Next job: a folding six-rotor camera drone, 900 mm class, with retracting landing legs and a three-axis gimbal. It's for small film crews who already own a pocket cinema camera and want moving shots without hiring a helicopter. We'd sell about 1,500 a year through dealers. The dealers do the repairs too, so a broken arm has to change on their bench with hand tools and no soldering.

The camera is 128 x 66 x 38 mm with a 1/4-20 thread, and 410 g with its 14 mm lens. The pack is the usual six-cell one: 22.2 V, 10 Ah, 156 x 53 x 65 mm, 1.25 kg. Ready to fly I want it under 7 kg, and it should take another 1.9 kg of kit, up to 8.2 kg at take-off. Nine minutes of hover with a fifth left in the pack. No more than 1.45 m over the blade tips. One person folds it without tools into a case 650 x 650 x 520 mm inside. The camera pans endlessly and looks straight down, and in a level shot the legs stay out of the picture. Legs up or down within 4 seconds. Parked with the camera level, keep 30 mm free under it. Pilots land hard, so allow three times its weight on the legs. Dry weather only.

Dealers need to sell it for about 6,500 euros without camera and pack, so aim for 2,000 euros in parts and labour. We make camera supports in metal and plastic. Two limits: we have no extraction fit for conductive dust, and final assembly is four people at benches with hand presses.

---

## What the frame has to take

- At 8.2 kg the aircraft weighs 80 N. Six rotors of 25 N, tipped inward 8 degrees with their arms, lift 148 N, or about 1.8 times that.
- One rotor at full thrust, 327 mm from its arm's hinge, puts 25 × 0.327 = 8.2 N m on the hinge.
- A landing at three times the weight puts 8.2 × 9.81 × 3 / 2 = 121 N on each leg.

## Fitting six rotors into 1.45 m

Rotor centres on a 900 mm circle stand 450 mm apart. Rotors of 381 mm leave over 60 mm between neighbours and span about 1.28 m. At 457 mm they would collide.

Each rotor leans 3 degrees sideways, alternating with its direction of turning. At full thrust this adds 25 × sin 3° × 0.45 = 0.59 N m of yaw to the motor's own 0.54 N m.

## Choices at the limits

| Question | Taken | Rejected | Why it loses |
|---|---|---|---|
| Arm fold | Downward, hinge 135 mm out | Sideways, in the plates' plane | Folded square, rotor axes end √(135² + 327²) = 354 mm out; even set at the best angle they need 2 × 354 × cos 15° = 684 mm, and the case has 650 |
| Thrust at the hinge | A face on the root presses on the bracket | The latch holds it | 8.2 N m over 37 mm is 220 N on a hand latch |
| Leg lock | Crank past dead centre, on a stop | Servo holds the leg | The landing puts 10 N m on the leg; the servo stalls at 2.8 N m |
| Vibration | Pack and gimbal together on four rubber buffers | Gimbal alone on the same buffers | 1.51 kg instead of 2.76 kg raises the natural frequency 1.35 times |
| Plates and tubes | Phenolic laminate | Carbon laminate | Stiffer, but its dust conducts; ready-cut parts work against the 2,000 euro aim |

## Arms that fold by hand

The arm turns on an M4 screw. Thrust closes the joint, with contact up to 31 mm above the pivot, so the bracket takes at least 8.2 / 0.031 = 260 N. The latch carries only the arm's weight: 0.32 kg taken wholly at the rotor gives 1.0 N m, or about 28 N at the hook, and three times that in a hard landing. A sprung ball keeps the latch shut, and friction washers slow a falling arm.

The arm tube is 25 mm with a 1.5 mm wall. At the root's mouth, 25 × 292 / 614 mm³ = 12 MPa.

The two rear arms fold 98 degrees and hang plumb. The others stop at 86 degrees, clear of the legs and the gimbal's mount. The lower plate's edge is the stop in both cases.

## Legs that lock without power

A lowered leg stands 74.5 degrees below level, so its skid lies 84 mm outside the pivot. The landing moment is 121 × 0.0836 = 10.1 N m. The links act 19 mm from the pivot and carry 530 N; over two sections of 2 × 6.4 mm that is 21 MPa. This push drives the crank further onto its stop, not back into the servo. The crank runs in a bush in each side plate, so the servo's shaft sees only torque.

## A gimbal that needs little torque

All three joints use the same direct-drive motor. The camera slides 2 mm each way in its slots. That much error costs 0.41 × 9.81 × 0.002 = 0.008 N m in tilt, so no gearbox is needed.

| Axis | Needs | Has |
|---|---|---|
| Rotor, hover | Torque goes with thrust: 0.54 × 10.5 / 25 = 0.23 N m; at 8.2 kg 0.54 × 13.6 / 25 = 0.29 N m | 0.35 N m rated, 0.54 peak |
| Leg crank | Leg's weight, counted as 0.16 kg at the aluminium skid, ratio near 1: 0.49 N m, and more with longer legs | 1.1 N m rated, 2.8 stall |
| Tilt | 0.008 N m | 0.15 N m rated, 0.35 peak |
| Pan, in a 30 degree bank | About 0.05 N m, to be tested | 0.15 N m rated, 0.35 peak |
| Roll | Balanced by the tilt axis's offset, to be tested | 0.15 N m rated, 0.35 peak |

Each rotor shaft runs in two 4 × 9 × 4 mm bearings. The driven gimbal shafts run in pairs of 8 × 16 × 5 mm.

## What the volume pays for

Six arms make at least 9,000 of each arm part a year, which carries moulds. Most gimbal parts are needed 1,500 times, so they are milled.

| Pieces | Material | Process | What it asks |
|---|---|---|---|
| Centre and side plates, tray, strips | Phenolic laminate | Routed | Flat parts, rounded inner corners |
| Arm, leg, skid and rail tubes | Phenolic laminate; the skids aluminium 6061-T6 | Sawn, drilled where needed | The arm's jig also sets the rotor's lean |
| Roots, pods, brackets, hangers, latches, blades | PA6-GF30 | Injection moulded | Draft, even walls |
| Leg sockets, tees, heat sinks, motor caps | Aluminium A380 | Die-cast | Draft; seats machined afterwards |
| Motor bases and bells, gimbal arms, cage | Aluminium 6061-T6 | Turned, milled | Bearing seats bored |
| Shafts | Stainless 303 | Turned; rotor and leg shafts ground | Room for the wheel |
| Links | Stainless 304 | Laser-cut | Eyes reamed |
| Cable bungs, tape and battery pads | Foam | Die-cut | Flat sheet |

Motor windings and magnets, servos, bearings, slip ring, avionics, video units and fasteners are bought.

## Wires through moving joints

Power leads and a signal pair run inside each arm tube, with 108 mm between the inner bung and the frame clip for folding. A six-circuit slip ring lets the camera pan endlessly. The gyro lead reaches the cage through a hollow axle. The rotor circuits have no fuses, since one that blew would drop the aircraft.

## Building and repairing

1. Build the motors, arms, leg units and gimbal separately. Each bearing's inner ring is backed while its shaft goes in, which suits hand presses.
2. Fit the brackets and leg units to the lower plate, then the distribution board, which covers some of the leg units' screws.
3. Pin and connect the arms, then close the top plate and fit the latches.
4. Hang the payload frame, then the gimbal.

To change an arm, a dealer removes the top plate with its two bus plugs, the board cover, the pivot screw, the lead clip, two lugs and a plug. The new arm's lugs and signal plug are crimped on in place, not soldered. The price is 42 screws in the top plate, counting the latches' own.

## Check against the brief

| Target | Verdict |
|---|---|
| Tips within 1.45 m | Met: about 1.28 m |
| Case 650 × 650 × 520 mm, no tools | About 545 × 480 × 460 mm as modelled, folded by hand. Open until checked with the wider legs: side arms that fold less far have 650 − 545 = 105 mm to spread into |
| Under 7 kg ready to fly | Budget 6.36 kg; all wiring and the video units may bring it nearer 6.8 kg. To be weighed |
| 1.9 kg extra, 8.2 kg in all | Missed: 8.2 − 6.36 = 1.84 kg is left, and at 6.8 kg about 1.4 kg. To be weighed; would the buyer take less kit? |
| 9 minutes, a fifth left | 10 Ah × 0.8 / 46 A = 10.4 minutes at 6.36 kg, or 9.4 at 6.8 kg, to be tested; missed at 8.2 kg, where 10.4 / (8.2 / 6.36)^1.5 = 7.1 minutes. Does the buyer need nine there too? That takes a larger pack and leaves less kit |
| Endless pan, straight down | Met: slip ring; tilt reaches 120 degrees down |
| Legs out of a level shot | Raised skid's far end is about 28 degrees above the lens's horizon; 14 mm on a full Micro Four Thirds sensor, 13 mm high, sees atan(6.5 / 14) = 25 degrees up. To be tested with the longer legs, which change the angle |
| Legs within 4 s | 125 degrees at 50 degrees/s = 2.5 s, to be tested |
| 30 mm under the camera | 36 mm unloaded; at 8.2 kg the aluminium skids' ends bend 20 × 191³ / (3 × 69,000 × 1,467) = 0.5 mm, which leaves about 35 mm. To be tested with the wider legs |
| Landing at three times weight | Leg tube 20 MPa, links 21 MPa, skid 60.5 × 191 / 196 = 59 MPa where only its end buffers bear; landing on one skid end is worse: 121 × 191 / 196 = 118 MPa, and phenolic laminate breaks near 100. The same landing bends the leg tube lengthwise with 121 × 215 / 464 = 56 MPa, which it can bear. So the skids are 6061-T6 tube, which yields near 240 MPa and weighs about 0.08 kg more in all. To be tested |
| Arm change by hand tools | Met, with a crimping tool |
| Dry weather | Met; the motors are open and unsealed |
| 2,000 euros | Not costed; phenolic laminate, moulded arm parts and one motor type for three joints serve it. Parts and assembly hours must be added up before release; the hours must also show that four people can build 1,500 a year |

Weak spots still open:

- Phenolic tubes bend more than carbon. At about 8 GPa the arm's tip rises 3.4 mm at full thrust, so vibration needs a flight test. With 0.32 kg at its tip the arm's natural frequency is about √(25 / (0.0034 × 0.32)) / 2π = 24 Hz, or 1,450 rpm. The rotors pass that as they start, and hover at over 3,000 rpm; a thicker wall would bring the two nearer.
- An unpowered gimbal that rolls beyond about 25 degrees touches the ground. Its stops stand at 40, so the longer legs must clear it that far.
- The gravest: the skids stand only 351 mm apart under a tall aircraft, and a sideways landing can tip it with the blades turning, so a safe stance is missed. The lowered legs must splay wider, by an amount to be worked out from the loaded centre of gravity, and be longer to keep 30 mm under the camera; this loads the links more, and the side arms may fold less far.

The model that follows doesn't have these yet:

- Wider, longer legs: no release without them.
- Hover time and extra kit: the buyer's answers are needed before release too.

design.py (build123d, millimetres) builds the pieces and their assembly, and ends with product, the parts list, where each made piece names the folder of its shop programs. Its other words: bodies: what moves as one, the first standing still; joins: how the copies of a body hold; joints: a tree, each at 0 in the pose drawn; stops: copies that meet at the end of a range; loops: pins that close a linkage; followers: pushed along until they touch; springs: their two ends; order: each copy with the way it comes from, and how far; show: about six seconds of the product at work; yearly: how many are made in a year; spec: the ratings, loads, sizes and flows of such a product; drives: what moves each axis; tools: tool points with their payload; balances: it walks, flies, swims or balances; harnesses: wires and cables with their ends, holds and runs, cut to length. Part 1 of 4:

FILE: design.py
"""Folding camera hexacopter, 900 mm class, with retracting legs and a three-axis gimbal. The nose points to -y."""
from collections import defaultdict
from math import acos, asin, atan2, cos, degrees, dist, hypot, pi, radians, sin, tan

from build123d import *


# Centre. Heights count from the deck, the top face of the lower plate.
DECK = 325.7
PLATE_T = 2
PLATE_GAP = 38
TOP = PLATE_GAP + PLATE_T
ARM_ANGLES = (0, 60, 120, 180, 240, 300)
NOSE_ARMS, REAR_ARMS = (240, 300), (60, 120)
STOP_R = 130  # the bracket's face, on which thrust presses the root
HEEL_R, PLUMB_FOLD = 126, 98  # the lower plate's edge, which stops a rear arm when it hangs plumb
SHORT_HEEL_R, SHORT_FOLD = 128, 86  # it stops the other arms short of the legs and the gimbal's mount
FRICTION_Y, FRICTION_T, DISC_SPRING_H = 13.37, 0.3, 0.45  # 210 N on two washers brake a falling arm with 0.55 N m
BRACKET_BACK = 110
BRACKET_IN, BRACKET_PARTING, BRACKET_OUT = 13.6, 13.8, 17.5
BRACKET_SCREWS = [(x, y) for x in (113.5, 122) for y in (-12, 12)]
STANDOFFS = [(98, -33), (98, 33)]
LATCH_R = 121
LUG_R, LUG_TOP = 135.5, 47.1
CLICK_R, CLICK_BALL, CLICK_DEPTH = 11.7, 3, 0.5  # a sprung ball in the latch drops into the lug's groove: 0.1 N m to open
HUB_R, HUB_T, HUB_Z = 48, 2, 8  # distribution board
HUB_POSTS = [(44, 45 + 90 * k) for k in range(4)]  # radius and angle
HUB_LUGS, HUB_INLET = [(26, -5.5), (26, 5.5)], [(-6, -12), (6, -12)]
INLET_D, PACK_CLIP_Y, PACK_CLIP_SCREW, PACK_LEAD_D, PACK_TIE_Y = 44, 42, 15, 12, 100  # the way of the battery lead
LEAD_CLIP_R, LEAD_CLIP_SCREW, LEAD_CLIP_LEGS = 66, 11, 2.6
VOLTS, ROTOR_PEAK = 22.2, 22.5  # amps at 500 W
MAST_AT, MAST_PIVOT, MAST_L = (32, -70), 50, 132
MAST_SCREWS = [(-11, 0), (11, 0)]
DRAFT = 1
CLEAR_2, CLEAR_25, CLEAR_3 = 2.2, 2.7, 3.2
SEAT_684, SEAT_688 = 8.99, 15.99  # 9 and 16 M7, for the outer rings of those bearings
WASHER_25, WASHER_4 = 0.5, 0.8
PITCH = {2: 0.4, 2.5: 0.45, 3: 0.5, 4: 0.7}

# Arm. x runs out from the pivot.
PIVOT_R, PIVOT_Z = 135, 7
ARM_RISE = 8
ROTOR_LEAN = 3
TUBE_Z = 20
TUBE_D, TUBE_WALL = 25, 1.5
TUBE_FROM, TUBE_L = 3, 290
ROOT_L, ROOT_R, RIVET_X = 35, 14.9, 21
MOTOR_X = 327

# Pod and motor. The origin lies where the rotor's axis crosses the tube's.
POD_R, POD_WALL = 28, 2
POD_LOW, POD_HIGH = -3, 5.5
DAMPER_FOOT_D, DAMPER_FOOT_H = 4.5, 0.7  # the sleeve's foot passes the plate, and bears on the pod's post with 60 MPa
POD_POSTS = [(19, -21), (19, 21), (-28, 15), (-28, -15)]
SLEEVE_FROM, SLEEVE_TO, POD_RIVET_X = -59, -31.8, -48
SINK_LOW, SINK_FLOOR = -12, -10.5
ESC_R, ESC_Z, ESC_T = 23.5, -8.5, 1.6
ESC_SCREWS = [(0, -20), (0, 20)]
LAMP_X = -19
LAMP_BAND, LAMP_BAND_W, LAMP_BAND_FLOOR = [(LAMP_X, -9), (LAMP_X, 9)], 8, -0.7
MOTOR_PLATE_Z, MOTOR_PLATE_T = 7, 1.5
MOTOR_Z = MOTOR_PLATE_Z + MOTOR_PLATE_T
MOTOR_PCD = 25
LEAD_R = 15  # slots for air and phase leads
BOSS_D, BOSS_TOP = 13, 30.5
STATOR_D, STATOR_H, STATOR_Z = 41, 14, 14.5
BELL_D, BELL_LOW, BELL_TOP = 46, 30, 36
SHAFT_LOW, SHAFT_TOP = 6.6, 39
BLADE_PIVOT, BLADE_ROOT_T, BLADE_EYE = 17, 4.5, 6.5
BLADE_SLEEVE_D, BLADE_SEAT = 6, BELL_TOP - 1  # a steel sleeve, sunk in the bell and screwed down with 2.5 kN, takes the blade's pull
HOLDER_Z, HOLDER_T = BELL_TOP + BLADE_ROOT_T + 1, 2.5
ROTOR_PITCH = 132  # 15 x 5.2 inch
BLADE_ROWS = [  # radius, leading edge, trailing edge, thickness, share of the full pitch
    (21.5, 4.2, -4.2, 4.0, 0), (28, 4.6, -5.2, 4.0, 0.12), (38, 7, -10, 3.6, 0.55), (52, 10, -17.5, 3.2, 0.92), (68, 11.5, -21, 2.9, 1), (90, 11.3, -20, 2.6, 1),
    (115, 10, -17, 2.2, 1), (140, 8.3, -13.7, 1.9, 1), (162, 6.5, -10.8, 1.6, 1), (179, 4.4, -8.5, 1.4, 1), (190.5, 1, -7, 1.2, 1)]

# Legs. In the leg's own frame x runs out from its pivot.
LEG_PIVOT, LEG_SHAFT_D = (92, -39), 5.96
LEG_RISE, LEG_SWING = 9.5, 84
LEG_L, LEG_D, SKID_D, SKID_L = 313, 22, 15, 450
SOCKET_BACK, SOCKET_FLOOR, SOCKET_FRONT, SOCKET_W = -12, -9, 40, 27
TEE_MOUTH, TEE_FLOOR, TEE_HALF, TEE_RIVET_X = -30, -9, 24, -15
TEE_SLIT, TEE_SLIT_FROM = 1.5, 16
LEG_PIN = (-19, 11)
SPRING_FROM, SPRING_PIN = (36, -46), (-7, 9.5)
COLLAR_X = 155
SIDE_Y, SIDE_FROM, GUIDE_AT = 20, 31, (110, -36)
CROSS_BARS, BAR = (45, 100), 8
SERVO_AT = (49, -31)
SERVO_POST, SERVO_EAR, SERVO_HOLE = 8, 2.5, 4.3
SERVO_Y = SIDE_Y + PLATE_T + SERVO_POST + 2 + SERVO_EAR
SERVO_HOLES = [(x, y) for x in (-14.65, 34.85) for y in (5, -5)]  # standard servo, ears on 49.5 x 10
SPLINE_TOP = 15.4
CRANK, EYE_R, EYE_T, EYE_D = 18, 5, 5.8, 6
LINK_T, LINK_W, LINK_GAP, LINK_HOLE = 2, 6.4, 6, 4.02  # two links are clamped on sleeves that turn in the eyes
JOURNAL_D, BUSH_D, CRANK_HALF, SPLINE_L = 10, 12, 22.6, 4  # the crank runs in both side plates, so the servo bears only torque
PAST_CENTRE, CRANK_STOP_D, CRANK_STOP_X = 4, 6, 10  # the lowered leg's load holds the crank against its stop, so the servo can be switched off
SPRING_FREE = 42
LEG_BOX_AT, LEG_BOX_SCREWS, LEG_BOX_HOLES = (95, -13), [(-20, 0), (20, 0)], [(9, 4), (14, 4)]
OUTLET_AT, OUTLET_SCREWS = (111, -18), [(7, 0), (-7, 0)]

# Payload frame
RAIL_D, RAIL_X = 12, 62
UPPER_RAIL_Z, UPPER_RAIL_L = -11, 160
RAIL_Z, RAIL_FROM, RAIL_TO = -97, -142, 116
HANGER_Y, HANGER_T, HANGER_SCREW = 75, 8, 51
HANGER_HOLES = [(63, -27), (65, -41)]
STRIP_X, STRIP_Z = 95, -100
WAIST_X, PLUG_X = 88, 93
DAMPER_AT, DAMPER_H = (100, 108), 9
TRAY_Z, STRIP_T = STRIP_Z + DAMPER_H, 3
TRAY_SADDLE, SADDLE_SCREW = 2, 10
SADDLE_TOP = RAIL_D / 2 - 0.25  # the screws draw the rail against the plate
BATTERY, BATTERY_FROM = (53, 156, 65), -8
PACK_SOCKET_L, PACK_SOCKET_Z = 16, 24  # on the pack's rear end, in reach of a hand
STRAPS_Y = (62, 132)
CARRIER_Y, CARRIER_SCREWS, RAIL_CLAMP_Z = 50, (70.5, 88.5), RAIL_Z + 11.3

# Gimbal. The origin lies where pan and roll axis cross; the lens looks along -y.
GIMBAL_AT = (0, -90, -275)
YOKE_AT = (-9, -25, 0)  # the middle of the tilt axis: roll balances, and pan takes 0.05 N m in a 30 degree bank
PAN, ROLL, TILT = 52, 8.5, 8
MOUNT_Z, MOUNT_Y, MOUNT_T = -126, -85, 3
PAN_FACE, ROLL_FACE, TILT_FACE = MOUNT_Z - GIMBAL_AT[2], 101, 96  # the faces on which the motors stand
CARRIER_L, ROLL_CARRIER_L, PAN_BLOCK_L = 13, 21, 21
ROLL_BACK = ROLL_FACE - ROLL_CARRIER_L
PILOT_D, PILOT_H = 45, 1.2  # a ring on each carrier centres the cap's posts on the bearings
STATOR_SEAT_D, STATOR_SEAT = 12.26, (3.5, 10.5)
CAP_R, CAP_POST_R, CAP_FLOOR, CAP_H = 23, 24.7, 12.3, 20.5
DRIVER_R, DRIVER_Z, DRIVER_SCREWS = 20, 15.8, [(-16.5, 0), (16.5, 0)]
DRIVER_PORTS, PORT_HALF = (300, 45, 240), 5.3  # angles of the plugs: bus in, bus out, gyro
STATOR_PINS = [(x, 13.5) for x in (-2.54, 0, 2.54)]
SHAFT_TIP, TILT_SHAFT, ROLL_SHAFT, PAN_SHAFT = 12.3, 23, 43, 71
MAGNET_SEAT_D, MAGNET_Z = 4.1, 10.8
STOP_PIN_R, STOP_PIN_SEAT = 11.5, 2.98
TILT_NOTCH, ROLL_NOTCH = (1.2 - TILT_SHAFT, 6.2 - TILT_SHAFT), (2 - ROLL_SHAFT, 18 - ROLL_SHAFT)
PAN_ARM_TOP, PAN_ARM_W, PAN_PIN_Z = 96, 22, 87
PAN_SET_Z = 80.5  # a set screw takes up the play of the cross screw
RING_LEAD, RING_PEG = (0, 11), (0, -10)  # on the slip ring's rotor
TRIM_SCREW = (18, 88)  # takes balance washers
PAN_COVER_SCREWS = [(-11, 86), (66, 28)]
ROLL_SCREWS, ROLL_TAB_T = [(-4, 34), (5, 34)], 9
CROSS_TUBE, CROSS_D, CROSS_HALF = (60, -13), 25, 88
CROSS_SEAT, ARM_BOSS_D, ARM_BOSS_L, ARM_SOCKET = CROSS_D + 0.05, 30, 7, 12.2
YOKE_PIN_X, YOKE_PIN_L, BLOCK_R = 80, 6, 15.5  # dowels place and clock both arms and the block on the tube
ARM_PIN = TILT_FACE - CARRIER_L - YOKE_PIN_X
FLOAT = 0.5  # each side of the idle bearing, and the height of a fitted wave washer
IDLE_SCREWS = [(-7, -7), (-7, 7), (9, -8), (9, 8), (58, -23)]
CAGE_HALF, CAGE_SIDE_T, CAGE_BAR_T = 79, 6, 5
CAGE_LOW, CAGE_HIGH = -35, 42
CAGE_SCREWS = [(-9, 39.5), (5, 39.5), (-9, -32.5), (13, -32.5)]
LENS_X = 13
CAMERA_Y, CAMERA_TRIM, PEG_Y = 5.5, 2, -2  # the camera balances in tilt here, and slides in slots to trim it
CONVERTER_X, LEAD_WINDOW_X, CAMERA_END = 54, 64, 56
CAMERA_PLUGS = {"Video plug": (7, 2), "Remote plug": (-1, 12)}
GYRO_X, GYRO_H, GYRO_SCREWS = -59, 7.5, [(0, -9.7), (0, 9.7)]
GYRO_FLOOR, GYRO_SEAT = 1.4 - GYRO_H, 2 - GYRO_H


def polar(r, angle, about=(0, 0)):
    return about[0] + r * cos(radians(angle)), about[1] + r * sin(radians(angle))


def turn(point, angle, about=(0, 0)):
    """A point turned about the origin, then moved to about. A corner's radius rides along."""
    return (*polar(hypot(*point[:2]), degrees(atan2(point[1], point[0])) + angle, about), *point[2:])


def shifted(points, by):
    return [(x + by[0], y + by[1]) for x, y in points]


def round_the_arms(points):
    return [turn(p, a) for a in ARM_ANGLES for p in points]


def both_sides(half):
    """An outline from its half at +x."""
    return half + [(-p[0], *p[1:]) for p in reversed(half)]


MOTOR_SCREWS = [polar(MOTOR_PCD / 2, 45 + 90 * k) for k in range(4)]
CLIP_SCREWS = round_the_arms([(LEAD_CLIP_R, -LEAD_CLIP_SCREW)])
CAP_POSTS = [polar(CAP_POST_R, 90 + 120 * k) for k in range(3)]
PIN_UP, PIN_DOWN = turn(LEG_PIN, LEG_RISE, LEG_PIVOT), turn(LEG_PIN, LEG_RISE - LEG_SWING, LEG_PIVOT)
LINK = round(dist(SERVO_AT, PIN_DOWN) - CRANK, 1)
SPRING_TO = turn(SPRING_PIN, LEG_RISE, LEG_PIVOT)
SPRING_FITTED = dist(SPRING_FROM, SPRING_TO)


def heading(a, b):
    return degrees(atan2(b[1] - a[1], b[0] - a[0]))


CRANK_UP = heading(SERVO_AT, PIN_UP) - degrees(acos((CRANK ** 2 + dist(SERVO_AT, PIN_UP) ** 2 - LINK ** 2) / (2 * CRANK * dist(SERVO_AT, PIN_UP))))
CRANK_SWING = round(heading(SERVO_AT, PIN_DOWN) + PAST_CENTRE - CRANK_UP)
CRANK_PIN = polar(CRANK, CRANK_UP, SERVO_AT)
CRANK_STOP = turn((CRANK_STOP_X, EYE_R + CRANK_STOP_D / 2), CRANK_UP + CRANK_SWING, SERVO_AT)

# Sketches and features. A sketch across X is drawn in (y, z), across Y in (x, z), across Z in (x, y).
CUT = Mode.SUBTRACT
ACROSS = {"X": (Plane.YZ, 1), "Y": (Plane.XZ, -1), "Z": (Plane.XY, 1)}


def outline(corners):
    """A sketch through corners (u, v) or (u, v, radius)."""
    if sum(a[0] * b[1] - a[1] * b[0] for a, b in zip(corners, corners[1:] + corners[:1])) < 0:
        corners = corners[::-1]
    ends, edges = [], []
    for before, corner, after in zip(corners[-1:] + corners, corners, corners[1:] + corners[:1]):
        here = Vector(*corner[:2])
        back, on = ((Vector(*p[:2]) - here).normalized() for p in (before, after))
        radius, half = corner[2] if corner[2:] else 0, radians(back.get_angle(on)) / 2
        ends.append((here + back * (radius / tan(half)), here + on * (radius / tan(half))))
        if radius:
            edges.append(Edge.make_three_point_arc(ends[-1][0], here + (back + on).normalized() * (radius / sin(half) - radius), ends[-1][1]))
    edges += [Edge.make_line(a[1], b[0]) for a, b in zip(ends, ends[1:] + ends[:1])]
    assert all((b[0] - a[1]).dot(Vector(*q[:2]) - Vector(*p[:2])) > 0 for a, b, p, q in zip(ends, ends[1:] + ends[:1], corners, corners[1:] + corners[:1])), "radii overlap"
    face = Face(Wire(edges))
    return Sketch([face if face.normal_at().Z > 0 else -face])


def oblong(u0, u1, v0, v1, radius=0):
    return outline([(u, v, radius) if radius else (u, v) for u, v in ((u0, v0), (u1, v0), (u1, v1), (u0, v1))])


def disc(d, at=(0, 0)):
    with BuildSketch(mode=Mode.PRIVATE) as sketch:
        with Locations(at):
            Circle(d / 2)
    return sketch.sketch


def belt(*circles):
    """A sketch drawn tight round circles (u, v, radius), given anticlockwise."""
    pairs = list(zip(circles, circles[1:] + circles[:1]))
    normals = [heading(a, b) - degrees(acos((a[2] - b[2]) / dist(a[:2], b[:2]))) for a, b in pairs]
    with BuildSketch(mode=Mode.PRIVATE) as sketch:
        with BuildLine():
            for (a, b), now, then in zip(pairs, normals, normals[1:] + normals[:1]):
                Line(polar(a[2], now, a), polar(b[2], now, b))
                ThreePointArc(polar(b[2], now, b), polar(b[2], now + (then - now) % 360 / 2, b), polar(b[2], then, b))
        make_face()
    return sketch.sketch


def slot(a, b, width):
    return belt((*a, width / 2), (*b, width / 2))


def prism(sketch, start, end, axis="Z", taper=0, mode=Mode.ADD):
    """Extrudes a sketch from start to end along an axis; with taper it narrows toward the end."""
    plane, sign = ACROSS[axis]
    solids = []
    for face in sketch.faces():
        solid = Solid.extrude(face, (0, 0, abs(end - start)))
        if taper:
            solid = solid.draft(solid.faces().filter_by(Plane.XY, reverse=True), Plane.XY, taper)
        solid = solid.mirror(Plane.XY) if sign * (end - start) < 0 else solid
        solids.append(solid.moved(plane.offset(sign * start).location))
    add(solids, mode=mode)


def rod(d, start, end, at=((0, 0),), axis="Z", taper=0, mode=Mode.ADD):
    """Round bosses from start to end along an axis; with taper they narrow toward the end."""
    plane, sign = ACROSS[axis]
    length, way = abs(end - start), plane.z_dir * sign * (end - start)
    feet = [Plane(plane.from_local_coords((u, v, sign * start)), z_dir=way) for u, v in at]
    add([Solid.make_cone(d / 2, d / 2 - length * tan(radians(taper)), length, f) if taper else Solid.make_cylinder(d / 2, length, f) for f in feet], mode=mode)


def bore(d, start, end, at=((0, 0),), axis="Z", taper=0):
    rod(d, start, end, at, axis, taper, CUT)


def lead_in(d, mouth, inward, at=((0, 0),), axis="Z", size=0.3):
    bore(d + 2 * size, mouth, mouth + inward * (size + 0.2), at, axis, 45)


def tapped(d, start, end, at=((0, 0),), axis="Z"):
    """Blind tapped holes, drilled three pitches deeper than the thread."""
    bore(d, start, end, at, axis)
    bore(d - PITCH[d], end, end + 3 * PITCH[d] * (1 if end > start else -1), at, axis)


def turned(profile, mode=Mode.ADD):
    """Revolves corners (radius, z) about Z."""
    add(Solid.revolve(outline(profile).face().moved(Plane.XZ.location), 360, Axis.Z), mode=mode)


def pattern(sketch, places):
    return Sketch([face.moved(place) for place in places for face in sketch.faces()])


def spun(sketch, angles):
    return pattern(sketch, [Rot(0, 0, a) for a in angles])


def hexagon(across):
    return outline([polar(across / 2 / cos(pi / 6), 60 * k) for k in range(6)])


# Standard parts
def make_cap_screw(d, length):
    head, key = {2: (3.8, 1.5), 2.5: (4.5, 2), 3: (5.5, 2.5), 4: (7, 3)}[d]
    with BuildPart() as screw:
        turned([(0, -length), (0.4 * d, -length), (d / 2, 0.1 * d - length), (d / 2, 0), (head / 2, 0), (head / 2, 0.9 * d), (head / 2 - 0.1 * d, d), (0, d)])
        prism(hexagon(key), d, 0.45 * d, mode=CUT)
    return screw.part


def make_button_screw(d, length):
    head, key = {2.5: (4.7, 1.5), 3: (5.7, 2), 4: (7.6, 2.5)}[d]
    with BuildPart() as screw:
        turned([(0, -length), (0.4 * d, -length), (d / 2, 0.1 * d - length), (d / 2, 0), (head / 2, 0), (head / 2, 0.12 * d), (0.38 * head, 0.4 * d), (0.22 * head, 0.55 * d), (0, 0.55 * d)])
        prism(hexagon(key), d, 0.15 * d, mode=CUT)
    return screw.part


def make_washer_screw(d, length, washer_d, washer_t):
    with BuildPart() as screw:  # z = 0 is the underside of its captive washer
        add(make_button_screw(d, length).moved(Pos(0, 0, washer_t)))
        rod(washer_d, 0, washer_t)
    return screw.part


def make_shoulder_screw(d, shoulder, thread):
    r, head, height, key = (d - 1) / 2, *{4: (7, 3, 2), 5: (9, 4, 2.5)}[d]
    with BuildPart() as screw:
        turned([(0, -thread), (r - 0.3, -thread), (r, 0.3 - thread), (r, 0), (d / 2, 0), (d / 2, shoulder), (head / 2, shoulder), (head / 2, shoulder + height), (0, shoulder + height)])
        prism(hexagon(key), shoulder + height, shoulder + height / 2, mode=CUT)
    return screw.part


def make_set_screw(length):
    with BuildPart() as screw:
        turned([(0, -length), (1.15, -length), (1.5, 0.35 - length), (1.5, 0), (0, 0)])
        prism(hexagon(1.5), 0, -1.2, mode=CUT)
    return screw.part


def make_nut(d, across, height):
    with BuildPart() as nut:
        prism(hexagon(across), 0, height)
        bore(d, 0, height)
    return nut.part


def make_ring(inside, outside, start, end):
    """Washers, inserts, sleeves and bearing rings."""
    with BuildPart() as ring:
        rod(outside, start, end)
        bore(inside, start, end)
    return ring.part


def make_pin(d, length):
    with BuildPart() as pin:
        rod(d, 0, length)
        chamfer(pin.edges().filter_by(GeomType.CIRCLE), 0.15)
    return pin.part


def make_clinch_nut(d):
    shank, body, height = {3: (4.2, 6.3, 1.5), 4: (5.4, 7.9, 2)}[d]
    with BuildPart() as nut:
        turned([(d / 2, -0.9), (shank / 2, -0.9), (shank / 2, 0), (body / 2, 0), (body / 2, height), (d / 2, height)])
    return nut.part


def make_lock_nut(d):
    across, height = {3: (5.5, 4), 4: (7, 5)}[d]
    with BuildPart() as nut:
        add(make_nut(d, across, 0.8 * d))
        turned([(d / 2, 0.8 * d), (0.47 * across, 0.8 * d), (0.4 * across, height), (d / 2, height)])
    return nut.part


def make_flanged(inside, outside, length, flange, thickness):
    """Bushes and eyelets. z = 0 is the flange's outer face."""
    with BuildPart() as bush:
        rod(flange, 0, thickness)
        rod(outside, thickness, length)
        bore(inside, 0, length)
    return bush.part


def make_grommet(inside, hole, outside, panel):
    with BuildPart() as grommet:
        turned([(inside / 2, -1.5), (outside / 2, -1.5, 0.5), (outside / 2, 0), (hole / 2, 0), (hole / 2, panel), (outside / 2, panel), (outside / 2, panel + 1.5, 0.5), (inside / 2, panel + 1.5)])
    return grommet.part


def make_plunger_case():
    with BuildPart() as case:  # z = 0 is the collar's seat
        turned([(0, 4.4), (1.8, 4.4), (2.02, 4), (2.02, 0), (2.3, 0), (2.3, -0.6), (1.38, -0.6), (1.55, -0.25), (1.55, 2.4), (0, 2.4)])
    return case.part


def make_plunger_ball():
    with BuildPart() as ball:
        Sphere(CLICK_BALL / 2)
    return ball.part


def make_lead_clip(d, screw):
    middle = [(0, d / 2 + 1.2)]
    with BuildPart() as clip:  # the lead runs along y
        prism(oblong(0, screw, -5, 5), 0, LEAD_CLIP_LEGS)
        rod(10, 0, LEAD_CLIP_LEGS, [(screw, 0)])
        rod(d + 2.4, -5, 5, middle, "Y")
        bore(d, -5, 5, middle, "Y")
        bore(4.4, 0, LEAD_CLIP_LEGS, [(screw, 0)])
    return clip.part


def make_rivet():
    with BuildPart() as rivet:  # as set
        turned([(0.8, -5.4), (1.5, -5.4), (2.1, -4.6), (2.1, -3.9), (1.5, -3.75), (1.5, 0), (3, 0), (2.4, 0.6), (0.8, 0.9)])
    return rivet.part


def make_tube(d, wall, length):
    with BuildPart() as tube:
        rod(d, 0, length, axis="X")
        bore(d - 2 * wall, 0, length, axis="X")
    return tube.part


def make_tape_pad():
    with BuildPart() as pad:
        prism(oblong(-10, 10, -10, 10, 2), 0, 2)
    return pad.part


# Centre
def lower_lobe(angle):
    heel = HEEL_R if angle in REAR_ARMS else SHORT_HEEL_R
    half = [(heel, 15.5, 1.2), (STOP_R, 15.5, 0.6), (STOP_R, 22.5, 2), (114, 24, 8), (104, 36, 8)]
    return [turn(p, angle) for p in [(x, -y, r) for x, y, r in reversed(half)] + half]


def make_lower_plate():
    with BuildPart() as plate:
        prism(outline([p for angle in ARM_ANGLES for p in lower_lobe(angle)]), -PLATE_T, 0)
        prism(spun(oblong(72, 94, -13, 13, 5), (30, 150, 210, 330)), -PLATE_T, 0, mode=CUT)  # cable windows
        prism(oblong(-16, 16, -64, -52, 4), -PLATE_T, 0, mode=CUT)
        bore(INLET_D, -PLATE_T, 0)
        prism(pattern(slot((0, -1.2), (0, 1.2), 3), [Pos(x, PACK_TIE_Y) for x in (-6, 6)]), -PLATE_T, 0, mode=CUT)  # for a cable tie
        bore(5.4, -PLATE_T, 0, [*CLIP_SCREWS, (PACK_CLIP_SCREW, PACK_CLIP_Y)])  # M4 broaching nuts
        bars = [(s * x, y) for s in (1, -1) for x in CROSS_BARS for y in (-8, 8)]
        hangers = [(x, y) for x in (-HANGER_SCREW, HANGER_SCREW) for y in (-HANGER_Y, HANGER_Y)]
        bore(CLEAR_25, -PLATE_T, 0, round_the_arms(BRACKET_SCREWS + STANDOFFS) + [polar(*p) for p in HUB_POSTS] + bars + hangers)
    return plate.part


def make_top_plate():
    lobe = [(103, -37, 8), (112, -20, 8), (STOP_R - 0.3, -18, 2), (STOP_R - 0.3, 18, 2), (112, 20, 8), (103, 37, 8)]
    with BuildPart() as plate:
        prism(outline(round_the_arms(lobe)), 0, PLATE_T)
        prism(spun(oblong(74, 90, -20, 20, 5), (30, 90, 150, 210, 330)), 0, PLATE_T, mode=CUT)
        prism(oblong(-14, 14, -97, -85, 5), 0, PLATE_T, mode=CUT)
        prism(oblong(-34, 34, -34, 40, 8), 0, PLATE_T, mode=CUT)  # passes the board cover
        bore(CLEAR_25, 0, PLATE_T, round_the_arms(BRACKET_SCREWS + STANDOFFS) + shifted(MAST_SCREWS, MAST_AT))
        bore(4.2, 0, PLATE_T, round_the_arms([(LATCH_R, 0)]))
    return plate.part


STANDOFF_PROFILE = [(2.7, 0), (3, 0.3), (3, 3), (2.2, 6), (2.2, PLATE_GAP - 6), (3, PLATE_GAP - 3), (3, PLATE_GAP - 0.3), (2.7, PLATE_GAP)]


def make_standoff():
    with BuildPart() as standoff:
        turned([(0, 0), *STANDOFF_PROFILE, (0, PLATE_GAP)])
        tapped(2.5, 0, 5)
        tapped(2.5, PLATE_GAP, PLATE_GAP - 5)
    return standoff.part


def make_hinge_bracket():
    roof, pivot = PLATE_GAP - 3, [(PIVOT_R, PIVOT_Z)]
    cheek = outline([(BRACKET_BACK, 0), (STOP_R, 0), (STOP_R + 1, PIVOT_Z - 5), (PIVOT_R + 5, PIVOT_Z - 5, 4.8), (PIVOT_R + 5, PIVOT_Z + 5, 4.8), (STOP_R, PIVOT_Z + 5, 1), (STOP_R, PLATE_GAP), (BRACKET_BACK, PLATE_GAP)])
    recesses = outline([(115.5, 35.5, 0.6), (128, 35.5, 0.6), (128, 13, 0.6)]) + outline([(112, 36, 0.6), (112, 2.5, 0.6), (128, 2.5, 0.6), (128, 7.5, 0.6)])
    with BuildPart() as bracket:
        prism(oblong(BRACKET_BACK, STOP_R, -BRACKET_IN, BRACKET_IN), roof, PLATE_GAP)
        for side in (1, -1):
            prism(cheek, side * BRACKET_PARTING, side * BRACKET_OUT, "Y", DRAFT)
            prism(cheek, side * BRACKET_PARTING, side * (BRACKET_IN - 0.5), "Y")
            prism(recesses, side * BRACKET_OUT, side * (BRACKET_OUT - 1.8), "Y", 2, CUT)  # they leave the diagonal rib
        prism(outline(both_sides([(BRACKET_PARTING - 0.05, 0), (BRACKET_IN - 0.3, roof)])), BRACKET_BACK, PIVOT_R + 6, "X", mode=CUT)  # draft of the inner faces
        rod(6, roof, 0, BRACKET_SCREWS, taper=0.6)
        rod(10, roof, roof - 4, [(LATCH_R, 0)], taper=DRAFT)
        bore(2, 0, 7.5, BRACKET_SCREWS)
        bore(2, PLATE_GAP, PLATE_GAP - 7.5, BRACKET_SCREWS)
        bore(5, PLATE_GAP, roof - 4, [(LATCH_R, 0)])  # M4 insert
        bore(4.1, -BRACKET_OUT, 0, pivot, "Y")
        bore(5, 0, BRACKET_OUT, pivot, "Y")  # M4 insert
    return bracket.part


def make_latch():
    reach = LUG_R - LATCH_R + 0.28  # the hook bears on the corners of the lug
    with BuildPart() as latch:
        prism(belt((0, -6, 0.6), (15.5, 0, 2.8), (0, 6, 0.6), (-13.5, 0, 2.8)), 8, 17, taper=2)  # grip
        prism(outline([(5, -4.4), (16, -7.5, 2), (23, -6, 2), (23, 6, 2), (16, 7.5, 2), (5, 4.4)]), 8, 10.5, taper=2)
        prism(outline([(12.6, -6.4), (16, -7.3, 2), (22.8, -5.8, 2), (22.8, 5.8, 2), (16, 7.3, 2), (12.6, 6.4)]), 8, 4, taper=DRAFT)  # hook
        bore(2 * reach + 0.14, 4, 8, taper=DRAFT)
        prism(outline([(11, -3.4), (14.35, -3.4), (14.2, -9), (11, -9)]), 4, 8, taper=DRAFT, mode=CUT)  # a ramp draws the lug in by 1 mm
        prism(oblong(17.5, 20.5, -4, 4, 1), 4, 8, taper=2, mode=CUT)
        rod(10.5, 8, WASHER_4 + 0.5, taper=DRAFT)
        prism(oblong(12, 16, 2.95, 6), 8, 4, taper=DRAFT)  # meets the lug when shut
        rod(4.5, 8, 2, [(-13.5, 0)], taper=DRAFT)  # meets it when open
        prism(slot((-10, 0), (-8, 0), 2.4), 8, 15, taper=2, mode=CUT)  # cored
        bore(4, 8, 13, [(CLICK_R, 0)])  # ball plunger, 0.04 tight; the ball's load presses it on its collar
        bore(9.7, 17, WASHER_4 + 10, taper=DRAFT)
        bore(5.25, 0, WASHER_4 + 10)
    return latch.part


def make_distribution_board():
    with BuildPart() as board:
        rod(2 * HUB_R, 0, HUB_T)
        bore(4.2, 0, HUB_T, round_the_arms(HUB_LUGS) + [(0, 0)])
        bore(CLEAR_25, 0, HUB_T, [polar(*p) for p in HUB_POSTS])
    return board.part


def cover_notches():
    with BuildPart(mode=Mode.PRIVATE) as pair:
        for x, y in HUB_LUGS:
            prism(outline([(y - 3.1, -1), (y + 3.1, -1), (y + 2.8, 6, 1), (y - 2.8, 6, 1)]), x + 2, x + 8, "X")
    return [pair.part.rotate(Axis.Z, angle) for angle in ARM_ANGLES]


def make_board_cover():
    with BuildPart() as cover:  # guards the twelve lugs; its notched skirt parts them and keeps them from turning
        turned([(1.6, 0), (4.6, 0), (4.9, 8.5, 0.6), (30.3, 8.5, 0.6), (30.5, 0.3), (32, 0.3), (31.8, 10, 1.5), (3.5, 10, 0.6), (3.2, 1.5), (1.6, 1.5)])
        add(cover_notches(), mode=CUT)
    return cover.part


def make_mast_foot():
    pivot = MAST_PIVOT - TOP
    with BuildPart() as foot:
        prism(oblong(-15, 15, -8, 6, 3), 0, 4)
        prism(oblong(-6.5, 6.5, -8, 6), 4, pivot + 5)
        prism(oblong(-4, 4, -4, 9, 1.3), 4, pivot + 5, mode=CUT)  # the front wall stops the raised mast
        bore(2.5, 0, 4, MAST_SCREWS)
        bore(CLEAR_3, -6.5, -4, [(0, pivot)], "X")
        bore(5.7, 4, 6.5, [(0, pivot)], "X")  # the screw's head passes, and clamps the knuckle to the far cheek
    return foot.part


KNUCKLE_PROFILE, KNUCKLE_FLAT = [(2.3, -3.2), (3.98, -0.2), (3.98, 9), (3, 16)], 3


def make_mast_knuckle():
    with BuildPart() as knuckle:
        turned([(0, -3.2), *KNUCKLE_PROFILE, (0, 16)])
        prism(oblong(KNUCKLE_FLAT, 5, -4, 4), -4, 3.2, mode=CUT)
        bore(4.1, 16, 6)
        bore(CLEAR_3, -4, 4, axis="X")
    return knuckle.part


def make_mast():
    with BuildPart() as mast:
        rod(4, 0, MAST_L)
    return mast.part


SEAT_PROFILE = [(3, -14), (3.5, -2.5), (15, -1.2), (15, 0)]


def make_puck_seat():
    with BuildPart() as seat:
        turned([(0, -14), *SEAT_PROFILE, (0, 0)])
        bore(4.1, -14, -3)
    return seat.part


def make_puck():
    with BuildPart() as puck:
        turned([(0, 0), (27, 0, 4), (31, 3.5), (31, 6.5), (22, 12.5, 20), (0, 14.3)])
        rod(6, -27, -35, [(0, 4.5)], "Y")
    return puck.part


def make_module(length, width, height, ribs):
    """The case of a bought avionics unit, with cooling grooves at both ends."""
    with BuildPart() as case:
        prism(oblong(-length / 2, length / 2, -width / 2, width / 2, 2.5), 0, height)
        chamfer(case.edges().group_by(Axis.Z)[-1], 1)
        grooves = [Pos(s * (length / 2 - 3), 2.6 * (k - (ribs - 1) / 2)) for s in (1, -1) for k in range(ribs)]
        prism(pattern(oblong(-1.8, 1.8, -0.5, 0.5), grooves), height, height - 0.6, mode=CUT)
    return case.part


def make_flight_controller():
    with BuildPart() as case:
        add(make_module(54, 39, 14.9, 11))
        bore(3, 14.9, 13.5, [(-11, 15), (7, 15)])  # lamp and link button
    return case.part


def make_bus_hub():
    with BuildPart() as case:
        add(make_module(28, 18, 7, 4))
        prism(pattern(oblong(-0.6, 0.6, 2, 5), [Pos(1.7 * k - 2.55, 0) for k in range(4)]), -9, -7, "Y", mode=CUT)  # spare socket
    return case.part


# Arm
def on_arm(r, z):
    """A point of the centre, seen from the raised arm."""
    return turn((r - PIVOT_R, z - PIVOT_Z), -ARM_RISE)


ROOT_BACK = [on_arm(STOP_R + 0.05, z) for z in (60, PIVOT_Z)]
ROOT_HEEL = (PIVOT_Z + 1, HEEL_R - PIVOT_R)
ROOT_SIDE = ROOT_R - (RIVET_X + 6) * tan(radians(0.6))


def click_track():
    """What is taken off the lug's top: a ramp from each side, and the groove between them."""
    edge = (CLICK_DEPTH * (CLICK_BALL - CLICK_DEPTH)) ** 0.5
    with BuildPart(mode=Mode.PRIVATE) as track:
        prism(outline(both_sides([(0.5, -0.8), (edge, 0), (1.7, 0), (4, -1.3), (4, 3)])), -8, 3, "X")
    return track.part.moved(Rot(0, ARM_RISE, 0) * Pos(0, 0, LUG_TOP - PIVOT_Z))


def make_arm_root(drilled=True):
    centre, half = [(0, TUBE_Z)], BRACKET_IN - 0.15
    barrel = outline([(-ROOT_R, 7.5), (ROOT_R, 7.5), (ROOT_R, TUBE_Z + ROOT_R, ROOT_R - 0.2), (-ROOT_R, TUBE_Z + ROOT_R, ROOT_R - 0.2)])
    with BuildPart() as root:
        prism(barrel, -6, ROOT_L, "X", 0.6)
        prism(outline([(6, 7), (12, 12), (ROOT_L, 12.6), (ROOT_L, 7)]), -16, 16, "Y", mode=CUT)  # the step in each flank
        rod(2 * ROOT_R - 0.3, -6, ROOT_L, centre, "X", 0.6)
        prism(oblong(-half, half, -10, 16), -6, ROOT_L, "X", 0.6)  # gusset
        prism(oblong(-3, 3, 30, 40.5), -6, 8, "X", DRAFT)  # lug for the latch
        add(click_track(), mode=CUT)
        prism(outline([on_arm(LUG_R, 42.3), on_arm(LUG_R, 52), (12, 45), (12, 34.95)]), -5, 5, "Y", mode=CUT)
        prism(outline([(-12, 55), ROOT_BACK[0], (*on_arm(STOP_R + 0.05, 3.2), 4.9), ROOT_HEEL, (ROOT_HEEL[0] + 2, ROOT_HEEL[1] + 0.1), (ROOT_L + 1, 4.4), (ROOT_L + 1, -14), (-12, -14)]), -16, 16, "Y", mode=CUT)
        prism(oblong(-8.5, 8.5, -14, -4.2), ROOT_L, -8, "X", DRAFT, CUT)
        for y0, y1 in ((-10.2, -0.7), (0.7, 10.2)):  # ribbed pockets
            prism(oblong(y0, y1, -2.9, 0.7, 0.8), ROOT_L, 5, "X", DRAFT, CUT)
            prism(oblong(y0, y1, 2, 5.4, 0.8), ROOT_L, 5, "X", DRAFT, CUT)
        for y0, y1 in ((-9.7, -1.5), (1.5, 9.7)):  # cored round the pivot
            prism(oblong(y0, y1, -2.9, 6.5, 0.8), -7, 2.6, "X", DRAFT, CUT)
        bore(3.8, -7, 2.6, [(-10.2, 10.3), (10.2, 10.3)], "X", DRAFT)
        bore(TUBE_D + 0.62, ROOT_L, TUBE_FROM, centre, "X", 0.5)
        lead_in(TUBE_D + 0.62, ROOT_L, -1, centre, "X")
        bore(20, TUBE_FROM, -6, centre, "X", DRAFT)
        if drilled:
            bore(4.1, -16, 16, axis="Y")
            bore(3.1, -16, 16, [(RIVET_X, TUBE_Z)], "Y")
    return root.part


POD_RIVET_AT, POD_RIVET_TURNS = MOTOR_X + POD_RIVET_X - TUBE_FROM, (ROTOR_LEAN, 180 - ROTOR_LEAN)


def make_arm_tube():
    with BuildPart() as tube:
        add(make_tube(TUBE_D, TUBE_WALL, TUBE_L))
        bore(3.1, -TUBE_D, TUBE_D, [(RIVET_X - TUBE_FROM, 0)], "Y")
        with Locations(*(Rot(angle, 0, 0) * Pos(POD_RIVET_AT, 0, -TUBE_D / 2) for angle in POD_RIVET_TURNS)):
            Cylinder(3.1 / 2, 8, mode=CUT)  # the lower hole sets the rotor's lean; the tube is turned over for the other hand
    return tube.part


def make_cable_bung():
    return make_ring(6, TUBE_D - 2 * TUBE_WALL - 0.1, 0, 5)


def pod_plan(inset=0.0):
    return belt((0, 0, POD_R - inset), (-26.5, 13.5, 4.5 - inset), (-26.5, -13.5, 4.5 - inset))


POD_SEAT = TUBE_FROM + TUBE_L - MOTOR_X


def pod_cable_way():
    with BuildPart(mode=Mode.PRIVATE) as core:
        prism(oblong(-7, 7, -6, 4, 2), POD_SEAT, -27, "X", DRAFT)
    return core.part


def make_motor_pod(drilled=True):
    sleeve = belt((14.4, 0, 0.6), (0, 0.1, 14.2), (-14.4, 0, 0.6), (0, -0.1, 14.2))  # a ridge runs along each side
    with BuildPart() as pod:
        prism(sleeve, SLEEVE_FROM, SLEEVE_TO + 1, "X")
        prism(outline([(SLEEVE_TO, 0), (SLEEVE_TO - 0.4, 16), (-28, 16), (-28, -16), (SLEEVE_TO - 0.4, -16)]), -16, 16, "Y", mode=CUT)  # draft of its end
        for end in (POD_LOW, POD_HIGH):
            prism(pod_plan(), 0, end, taper=2)
        prism(oblong(-33, -29.5, -12.6, 12.6), POD_LOW, POD_HIGH)
        for end in (POD_LOW, POD_HIGH):
            prism(pod_plan(POD_WALL), 0, end, taper=-DRAFT, mode=CUT)
            rod(7.2, 0, end, POD_POSTS, taper=2)
        bore(CLEAR_25, POD_LOW, POD_HIGH, POD_POSTS)
        rod(6.6, -ROOT_SIDE, -TUBE_D / 2, [(POD_RIVET_X, 0)], taper=-10)  # the rivet's seat
        bore(TUBE_D + 0.5, SLEEVE_FROM, POD_SEAT, axis="X", taper=0.5)
        lead_in(TUBE_D + 0.5, SLEEVE_FROM, 1, axis="X")
        add(pod_cable_way(), mode=CUT)
        if drilled:
            bore(3.1, -ROOT_SIDE, 0, [(POD_RIVET_X, 0)])
    return pod.part


def make_heat_sink(drilled=True):
    vents = [a for a in range(-102, 103, 6) if not 39 < abs(a) < 57]
    flank = [Pos(x, s * y) * Rot(0, 0, s * 115) for s in (1, -1) for x, y in (polar(3 * k, 205) for k in range(-1, 5))]
    with BuildPart() as sink:
        prism(pod_plan(0.3), SINK_LOW, POD_LOW, taper=1.6)
        prism(pod_plan(2.1), POD_LOW, SINK_FLOOR, taper=3.5, mode=CUT)
        prism(pattern(oblong(24.5, 30, -0.85, 0.85), [Rot(0, 0, a) for a in vents] + flank), POD_LOW, POD_LOW - 4.5, taper=3, mode=CUT)
        prism(oblong(-34, -26, -8, 8), POD_LOW, POD_LOW - 4, taper=5, mode=CUT)  # cable way
        rod(6.4, SINK_LOW, POD_LOW, POD_POSTS, taper=1.6)
        rod(5, SINK_FLOOR, ESC_Z, ESC_SCREWS, taper=5)
        prism(slot((LAMP_X, -3), (LAMP_X, 3), 3.5), SINK_FLOOR, SINK_LOW, taper=5, mode=CUT)
        if drilled:
            bore(2.5, SINK_LOW, POD_LOW, POD_POSTS)
            bore(2, SINK_LOW, ESC_Z, ESC_SCREWS)
    return sink.part


def pod_plate():
    return belt((0, 0, POD_R), (*POD_POSTS[1], 4.2), (0, 0.1, POD_R - 0.1), (-27, 15, 4.6), (-27, -15, 4.6), (0, -0.1, POD_R - 0.1), (*POD_POSTS[0], 4.2))


def make_pod_cover():
    with BuildPart() as cover:
        prism(pod_plate(), -1, 0)
        prism(slot(*LAMP_BAND, LAMP_BAND_W), -1, LAMP_BAND_FLOOR, mode=CUT)
        prism(slot((LAMP_X, -3), (LAMP_X, 3), 3.4), -1, 0, mode=CUT)
        bore(CLEAR_25, -1, 0, POD_POSTS)
    return cover.part


def lead_slots():
    return spun(slot((LEAD_R, -2.8), (LEAD_R, 2.8), 5), (0, 90, 180, 270))


def make_motor_plate():
    with BuildPart() as plate:
        prism(pod_plate(), 0, MOTOR_PLATE_T)
        prism(lead_slots(), 0, MOTOR_PLATE_T, mode=CUT)
        bore(10, 0, MOTOR_PLATE_T)
        bore(4.6, 0, MOTOR_PLATE_T, POD_POSTS)
        bore(CLEAR_3, 0, MOTOR_PLATE_T, MOTOR_SCREWS)
    return plate.part


def make_motor_damper():
    with BuildPart() as damper:
        turned([(1.7, DAMPER_FOOT_H), (DAMPER_FOOT_D / 2, DAMPER_FOOT_H), (DAMPER_FOOT_D / 2, 0), (3.6, 0, 0.5), (3.6, 1.5), (2.3, 1.5), (2.3, 3), (3.6, 3), (3.6, 4.5, 0.5), (1.7, 4.5)])
    return damper.part


def make_damper_sleeve():
    with BuildPart() as sleeve:
        turned([(1.3, 0), (DAMPER_FOOT_D / 2, 0), (DAMPER_FOOT_D / 2, DAMPER_FOOT_H), (1.7, DAMPER_FOOT_H), (1.7, 4.3), (3.2, 4.3), (3.2, 5.2), (2.4, 5.2), (2.4, 7), (1.3, 7)])
    return sleeve.part


def make_lamp_lens():
    with BuildPart() as lens:
        prism(slot((0, -3), (0, 3), 6), 0, 1.15)
        prism(slot((0, -3), (0, 3), 3), 0, -2.5, taper=2)
    return lens.part


def make_speed_controller():
    with BuildPart() as board:
        rod(2 * ESC_R, 0, ESC_T)
        bore(CLEAR_2, 0, ESC_T, ESC_SCREWS)
    return board.part


def make_thermal_pad():
    with BuildPart() as pad:  # the transistors squeeze it by a fifth; it also insulates the wires' solder joints
        prism(oblong(-15.8, 18, -17, 17, 4), 0, 1.25)
    return pad.part


MOTOR_BASE_PROFILE = [(20.7, MOTOR_Z), (21, MOTOR_Z + 0.3), (21, MOTOR_Z + 2), (20, MOTOR_Z + 2), (20, MOTOR_Z + 3.7), (7.5, MOTOR_Z + 3.7), (7.5, STATOR_Z),
                      (BOSS_D / 2 - 0.02, STATOR_Z), (BOSS_D / 2 - 0.02, BOSS_TOP - 0.5), (BOSS_D / 2 - 0.5, BOSS_TOP)]


def make_motor_base():
    with BuildPart() as base:
        turned([(3.75, MOTOR_Z), *MOTOR_BASE_PROFILE, (3.75, BOSS_TOP)])
        for mouth, inward in ((MOTOR_Z, 1), (BOSS_TOP, -1)):  # seats of two 684 bearings
            bore(SEAT_684, mouth, mouth + 4 * inward)
            lead_in(SEAT_684, mouth, inward)
        prism(lead_slots(), MOTOR_Z, STATOR_Z, mode=CUT)
        bore(3, MOTOR_Z, STATOR_Z, MOTOR_SCREWS)
    return base.part


def make_stator(d, height, inside, teeth, overhang):
    angles, coil = [360 / teeth * k for k in range(teeth)], 0.8 * d / teeth
    with BuildPart() as stator:
        rod(0.52 * d, 0, height)
        prism(spun(oblong(0.24 * d, 0.48 * d, -0.9, 0.9), angles), 0, height)
        prism(spun(oblong(0.465 * d, 0.494 * d, -1.5 * coil, 1.5 * coil), angles), 0, height)
        prism(spun(oblong(0.28 * d, 0.45 * d, -coil, coil), angles), -overhang, height + overhang)
        bore(inside, 0, height)
    return stator.part


def make_magnet_ring():
    with BuildPart() as ring:
        turned([(22.1, 13.5), (BELL_D / 2, 13.5), (BELL_D / 2, BELL_LOW), (22.1, BELL_LOW)])
        for z in (15, 17):  # seams
            turned([(22.8, z), (24, z), (24, z + 0.4), (22.8, z + 0.4)], CUT)
        prism(spun(oblong(STATOR_D / 2 + 0.3, 22.3, -2.2, 2.2), range(0, 360, 15)), STATOR_Z, STATOR_Z + STATOR_H)
    return ring.part


BELL_RECESS = [(21, 28.8), (21, 31)]

BELL_SPIGOT = [(22.07, 28.8), (22.07, BELL_LOW), (BELL_D / 2, BELL_LOW)]
BELL_CROWN = [(3.6, SHAFT_TOP), (4, SHAFT_TOP - 0.4), (4, BELL_TOP), (BELL_D / 2 - 1.5, BELL_TOP), (BELL_D / 2, BELL_TOP - 1.5)]


def make_motor_bell():
    blades = [(-BLADE_PIVOT, 0), (BLADE_PIVOT, 0)]
    with BuildPart() as bell:
        turned([(2, 31), *BELL_RECESS[::-1], *BELL_SPIGOT, *BELL_CROWN[::-1], (2, SHAFT_TOP)])
        lead_in(4, 31, 1)
        prism(spun(belt((9.5, 0, 2), (15.5, 0, 4.2)), (48, 90, 132, 228, 270, 312)), BELL_LOW, BELL_TOP, mode=CUT)  # the spokes fan the windings
        bore(BLADE_SLEEVE_D, BLADE_SEAT, BELL_TOP, blades)
        bore(3, 31, BLADE_SEAT, blades)
    return bell.part


CLIP_Z = MOTOR_Z - 0.65


def make_motor_shaft():
    with BuildPart() as shaft:  # 0.02 tight in the bell
        turned([(0, SHAFT_LOW), (1.7, SHAFT_LOW), (2, SHAFT_LOW + 0.3), (2, CLIP_Z), (1.6, CLIP_Z), (1.6, MOTOR_Z), (2, MOTOR_Z), (2, 31), (2.01, 31), (2.01, SHAFT_TOP - 0.5), (1.75, SHAFT_TOP), (0, SHAFT_TOP)])
    return shaft.part


def make_e_clip():
    with BuildPart() as clip:
        add(make_ring(3.2, 7, 0, 0.6))
        prism(oblong(0, 4, -1.35, 1.35), 0, 0.6, mode=CUT)
    return clip.part


def make_blade_holder():
    top = HOLDER_Z + HOLDER_T
    with BuildPart() as holder:  # ties the tops of the two sleeves together
        prism(belt((BLADE_PIVOT, 0, 6), (0, 0.5, 7.5), (-BLADE_PIVOT, 0, 6), (0, -0.5, 7.5)), HOLDER_Z, top, taper=2)
        turned([(0, BELL_TOP + 0.3), (6, BELL_TOP + 0.3), (6.15, HOLDER_Z), (6.5, HOLDER_Z), (6.2, top + 4.5, 1.2), (0, top + 4.5)])
        bore(8.25, BELL_TOP, top + 2.5, taper=DRAFT)
        bore(BLADE_SLEEVE_D, HOLDER_Z, top, [(-BLADE_PIVOT, 0), (BLADE_PIVOT, 0)])
    return holder.part


def blade_chord(row, hand):
    """Leading and trailing edge of a row. hand is 1 for a rotor that turns anticlockwise."""
    r, lead, trail, _, share = row
    return [Vector(r - BLADE_PIVOT, hand * y, y * share * ROTOR_PITCH / (2 * pi * r)) for y in (lead, trail)]


def blade_section(row, hand):
    nose, tail = blade_chord(row, hand)
    land, swell = 0.35, row[3] - 0.7
    shares = ((0, 0), (0.1, 0.66), (0.33, 1), (0.68, 0.66), (1, 0))
    camber = 0.3 * row[4]
    back, belly = ([nose + (tail - nose) * f + Vector(0, 0, side * land + (side / 2 + camber) * swell * t) for f, t in shares] for side in (1, -1))
    knots = [f for f, _ in shares]
    return Wire([Edge.make_spline(back, parameters=knots), Edge.make_line(back[-1], belly[-1]), Edge.make_spline(belly, parameters=knots), Edge.make_line(belly[0], back[0])])


def make_blade(hand):
    eye = BLADE_EYE
    with BuildPart() as blade:
        add(Solid.make_loft([blade_section(row, hand) for row in BLADE_ROWS]))
        for side in (1, -1):
            prism(outline([(-eye, -eye, eye - 0.1), (7, -eye, 2.5), (7, eye, 2.5), (-eye, eye, eye - 0.1)]), 0, side * BLADE_ROOT_T / 2, taper=2)
        bore(BLADE_SLEEVE_D + 0.2, -BLADE_ROOT_T, BLADE_ROOT_T)
    return blade.part


# Legs
def make_side_plate():
    with BuildPart() as plate:
        prism(outline([(SIDE_FROM, -PLATE_T, 1), (SIDE_FROM, -52, 3), (81, -52, 6), (88, -62, 3), (105, -62, 3), (125, -22, 4), (125, -PLATE_T, 1)]), 0, PLATE_T)
        prism(oblong(61, 77, -44, -27, 1.3), 0, PLATE_T, mode=CUT)
        bore(RAIL_D + 0.1, 0, PLATE_T, [(RAIL_X, UPPER_RAIL_Z)])
        bore(BUSH_D, 0, PLATE_T, [SERVO_AT])
        bore(CLEAR_3, 0, PLATE_T, [SPRING_FROM, LEG_PIVOT, CRANK_STOP, GUIDE_AT])
        bore(CLEAR_25, 0, PLATE_T, shifted(SERVO_HOLES, SERVO_AT))
        bore(CLEAR_25, 0, PLATE_T, [(x, -PLATE_T - BAR / 2) for x in CROSS_BARS] + shifted(LEG_BOX_SCREWS, LEG_BOX_AT) + shifted(OUTLET_SCREWS, OUTLET_AT))
    return plate.part


def make_cross_bar():
    with BuildPart() as bar:
        Box(BAR, 2 * SIDE_Y, BAR)
        for side in (1, -1):
            tapped(2.5, side * SIDE_Y, side * (SIDE_Y - 7), axis="Y")
        bore(2.5, -BAR / 2, BAR / 2, [(0, -8), (0, 8)])
    return bar.part


SPRING_SEAT = SOCKET_W / 2 - (SPRING_PIN[0] - 2 - SOCKET_BACK) * tan(radians(DRAFT))


def make_leg_socket(drilled=True):
    half, (x, z) = SOCKET_W / 2, LEG_PIN
    fin = oblong(-EYE_T / 2, EYE_T / 2, -8, z + EYE_R + 0.3, 0.8)
    with BuildPart() as socket:
        prism(fin, SOCKET_BACK, x - EYE_R - 1, "X", DRAFT)  # tail for the links
        prism(outline([(SOCKET_BACK, -7), (SOCKET_BACK, z + EYE_R + 1.5), (x - EYE_R, z + EYE_R + 0.2, EYE_R), (x - EYE_R, z - 3, EYE_R)]), -half, half, "Y", mode=Mode.INTERSECT)
        prism(fin, SOCKET_BACK, 4, "X", DRAFT)
        prism(outline([(-half, -half, 8), (half, -half, 8), (half, half, 2.5), (-half, half, 2.5)]), SOCKET_BACK, SOCKET_FRONT, "X", DRAFT)
        bore(LEG_D - 0.5, SOCKET_FRONT, SOCKET_FLOOR + 0.4, axis="X", taper=1.5)
        if drilled:
            bore(LEG_D + 0.1, SOCKET_FRONT, SOCKET_FLOOR, axis="X")
            lead_in(LEG_D + 0.1, SOCKET_FRONT, -1, axis="X")
            bore(6, -half, half, axis="Y")
            bore(EYE_D, -4, 4, [LEG_PIN], "Y")
            bore(3, -half, half, [SPRING_PIN], "Y")
    return socket.part


LEG_TUBE_L = LEG_L + TEE_FLOOR - SOCKET_FLOOR
LEG_RIVET_AT = LEG_L + TEE_RIVET_X - SOCKET_FLOOR
TEE_SIDE = ROOT_SIDE - (TUBE_D - LEG_D) / 2


def make_leg_tube():
    with BuildPart() as tube:
        add(make_tube(LEG_D, TUBE_WALL, LEG_TUBE_L))
        bore(6.1, -LEG_D, LEG_D, [(-SOCKET_FLOOR, 0)], "Y")
        bore(3.1, -LEG_D, LEG_D, [(LEG_RIVET_AT, 0)])
    return tube.part


def make_leg_shaft():
    with BuildPart() as shaft:
        rod(LEG_SHAFT_D, -SIDE_Y, SIDE_Y)
        chamfer(shaft.edges().filter_by(GeomType.CIRCLE), 0.3)
        for side in (1, -1):
            tapped(3, side * SIDE_Y, side * (SIDE_Y - 7))
    return shaft.part


def make_crank_stop():
    with BuildPart() as post:
        rod(CRANK_STOP_D, -SIDE_Y, SIDE_Y)
        for side in (1, -1):
            tapped(3, side * SIDE_Y, side * (SIDE_Y - 8))
    return post.part


def spline_corners(play=0.0):
    """25-tooth servo spline, 5.9 mm."""
    return [polar((2.95 if k % 2 else 2.7) + play, 7.2 * k) for k in range(50)]


def make_servo_case():
    with BuildPart() as case:
        prism(oblong(-10.1, 30.3, -10, 10, 1), -26.7, 10)
        prism(oblong(-17.6, 37.8, -10, 10, 1.6), 0, SERVO_EAR)
        bore(SERVO_HOLE, 0, SERVO_EAR, SERVO_HOLES)
        prism(belt((0, 0, 6.5), (8, 0, 5)), 10, 11.6)
        bore(6.1, 11.6, 9.6)
    return case.part


def make_servo_output():
    with BuildPart() as output:
        rod(6, 9.6, 11.8)
        prism(outline(spline_corners()), 11.8, SPLINE_TOP)
        bore(3, SPLINE_TOP, SPLINE_TOP - 5.3)
    return output.part


def make_crank(broached=True):
    r, shoulder = JOURNAL_D / 2 - 0.02, SIDE_Y - 1.1
    with BuildPart() as crank:  # the servo's spline enters from -z
        turned([(0, -CRANK_HALF), (r - 0.3, -CRANK_HALF), (r, 0.3 - CRANK_HALF), (r, CRANK_HALF - 0.3), (r - 0.3, CRANK_HALF), (0, CRANK_HALF)])
        rod(BUSH_D, -shoulder, shoulder)
        with BuildSketch() as arm:
            add(slot((0, 0), (CRANK, 0), 2 * EYE_R))
            Circle(BUSH_D / 2)
            fillet([v for v in arm.vertices() if 0 < v.X < BUSH_D / 2], 6)
        extrude(amount=EYE_T / 2, both=True)
        bore(6.5, SPLINE_L - CRANK_HALF, CRANK_HALF)  # clears the broach
        prism(outline(spline_corners(0.02)) if broached else disc(5.3), -CRANK_HALF, SPLINE_L - CRANK_HALF, mode=CUT)
        bore(EYE_D, -EYE_T, EYE_T, [(CRANK, 0)])
    return crank.part


def make_link():
    eyes = [(0, 0), (LINK, 0)]
    with BuildPart() as link:  # one each side of the crank and the socket's tail
        with BuildSketch() as plan:
            add(slot(*eyes, LINK_W))
            with Locations(*eyes):
                Circle(EYE_R)
            fillet([v for v in plan.vertices() if 0 < v.X < LINK], 3)
        extrude(amount=LINK_T / 2, both=True)
        bore(LINK_HOLE, -LINK_T, LINK_T, eyes)
    return link.part


def make_leg_spring():
    ends = [(0, 0), (SPRING_FITTED, 0)]
    with BuildPart() as spring:  # between the side plates
        rod(4.6, 6, SPRING_FITTED - 6, axis="X")
        rod(0.7, 2.2, SPRING_FITTED - 2.2, axis="X")
        rod(5.6, -0.4, 0.4, ends)
        bore(4.1, -0.4, 0.4, ends)
    return spring.part


CLAMP_EAR, COLLAR_SCREW = 4, -16.5


def make_leg_collar(drilled=True):
    with BuildPart() as collar:
        rod(LEG_D + 4.4, 0, 6, axis="X", taper=DRAFT)
        prism(oblong(-CLAMP_EAR, CLAMP_EAR, -20, -11, 1), 0, 6, "X", DRAFT)
        prism(oblong(-1.6, 1.6, 11, 19.5, 1), 0, 6, "X", DRAFT)  # eye for an outer helper spring
        bore(LEG_D + 0.1, 6, 0, axis="X", taper=0.5)
        prism(oblong(-0.7, 0.7, -22, -9), 6, 0, "X", DRAFT, CUT)
        if drilled:
            bore(2.5, -2, 2, [(3, 16.5)], "Y")
            bore(CLEAR_25, -5, 5, [(3, COLLAR_SCREW)], "Y")
    return collar.part


def make_skid_tee(drilled=True):
    rivet = [(TEE_RIVET_X, 0)]
    with BuildPart() as tee:
        rod(LEG_D + 3.8, TEE_MOUTH, -8, axis="X")
        rod(LEG_D + 3.8, -8, 0, axis="X", taper=27)
        rod(SKID_D + 3.6, -TEE_HALF, TEE_HALF, axis="Y")
        for side in (1, -1):
            rod(6.6, side * TEE_SIDE, side * LEG_D / 2, rivet, taper=-10)
            bore(SKID_D - 0.4, side * TEE_HALF, 0, axis="Y", taper=2)
        bore(LEG_D - 0.4, TEE_MOUTH, TEE_FLOOR - 0.4, axis="X", taper=2)
        if drilled:
            bore(LEG_D + 0.1, TEE_MOUTH, TEE_FLOOR, axis="X")
            lead_in(LEG_D + 0.1, TEE_MOUTH, 1, axis="X")
            bore(SKID_D + 0.1, -TEE_HALF, TEE_HALF, axis="Y")
            lead_in(SKID_D + 0.1, TEE_HALF, -1, axis="Y")
            bore(3.1, -LEG_D, LEG_D, rivet)
            for side in (1, -1):
                prism(slot((side * TEE_SLIT_FROM, 0), (side * (TEE_HALF + 2), 0), TEE_SLIT), -SKID_D, 0, "X", mode=CUT)  # they let the spare glue out
    return tee.part
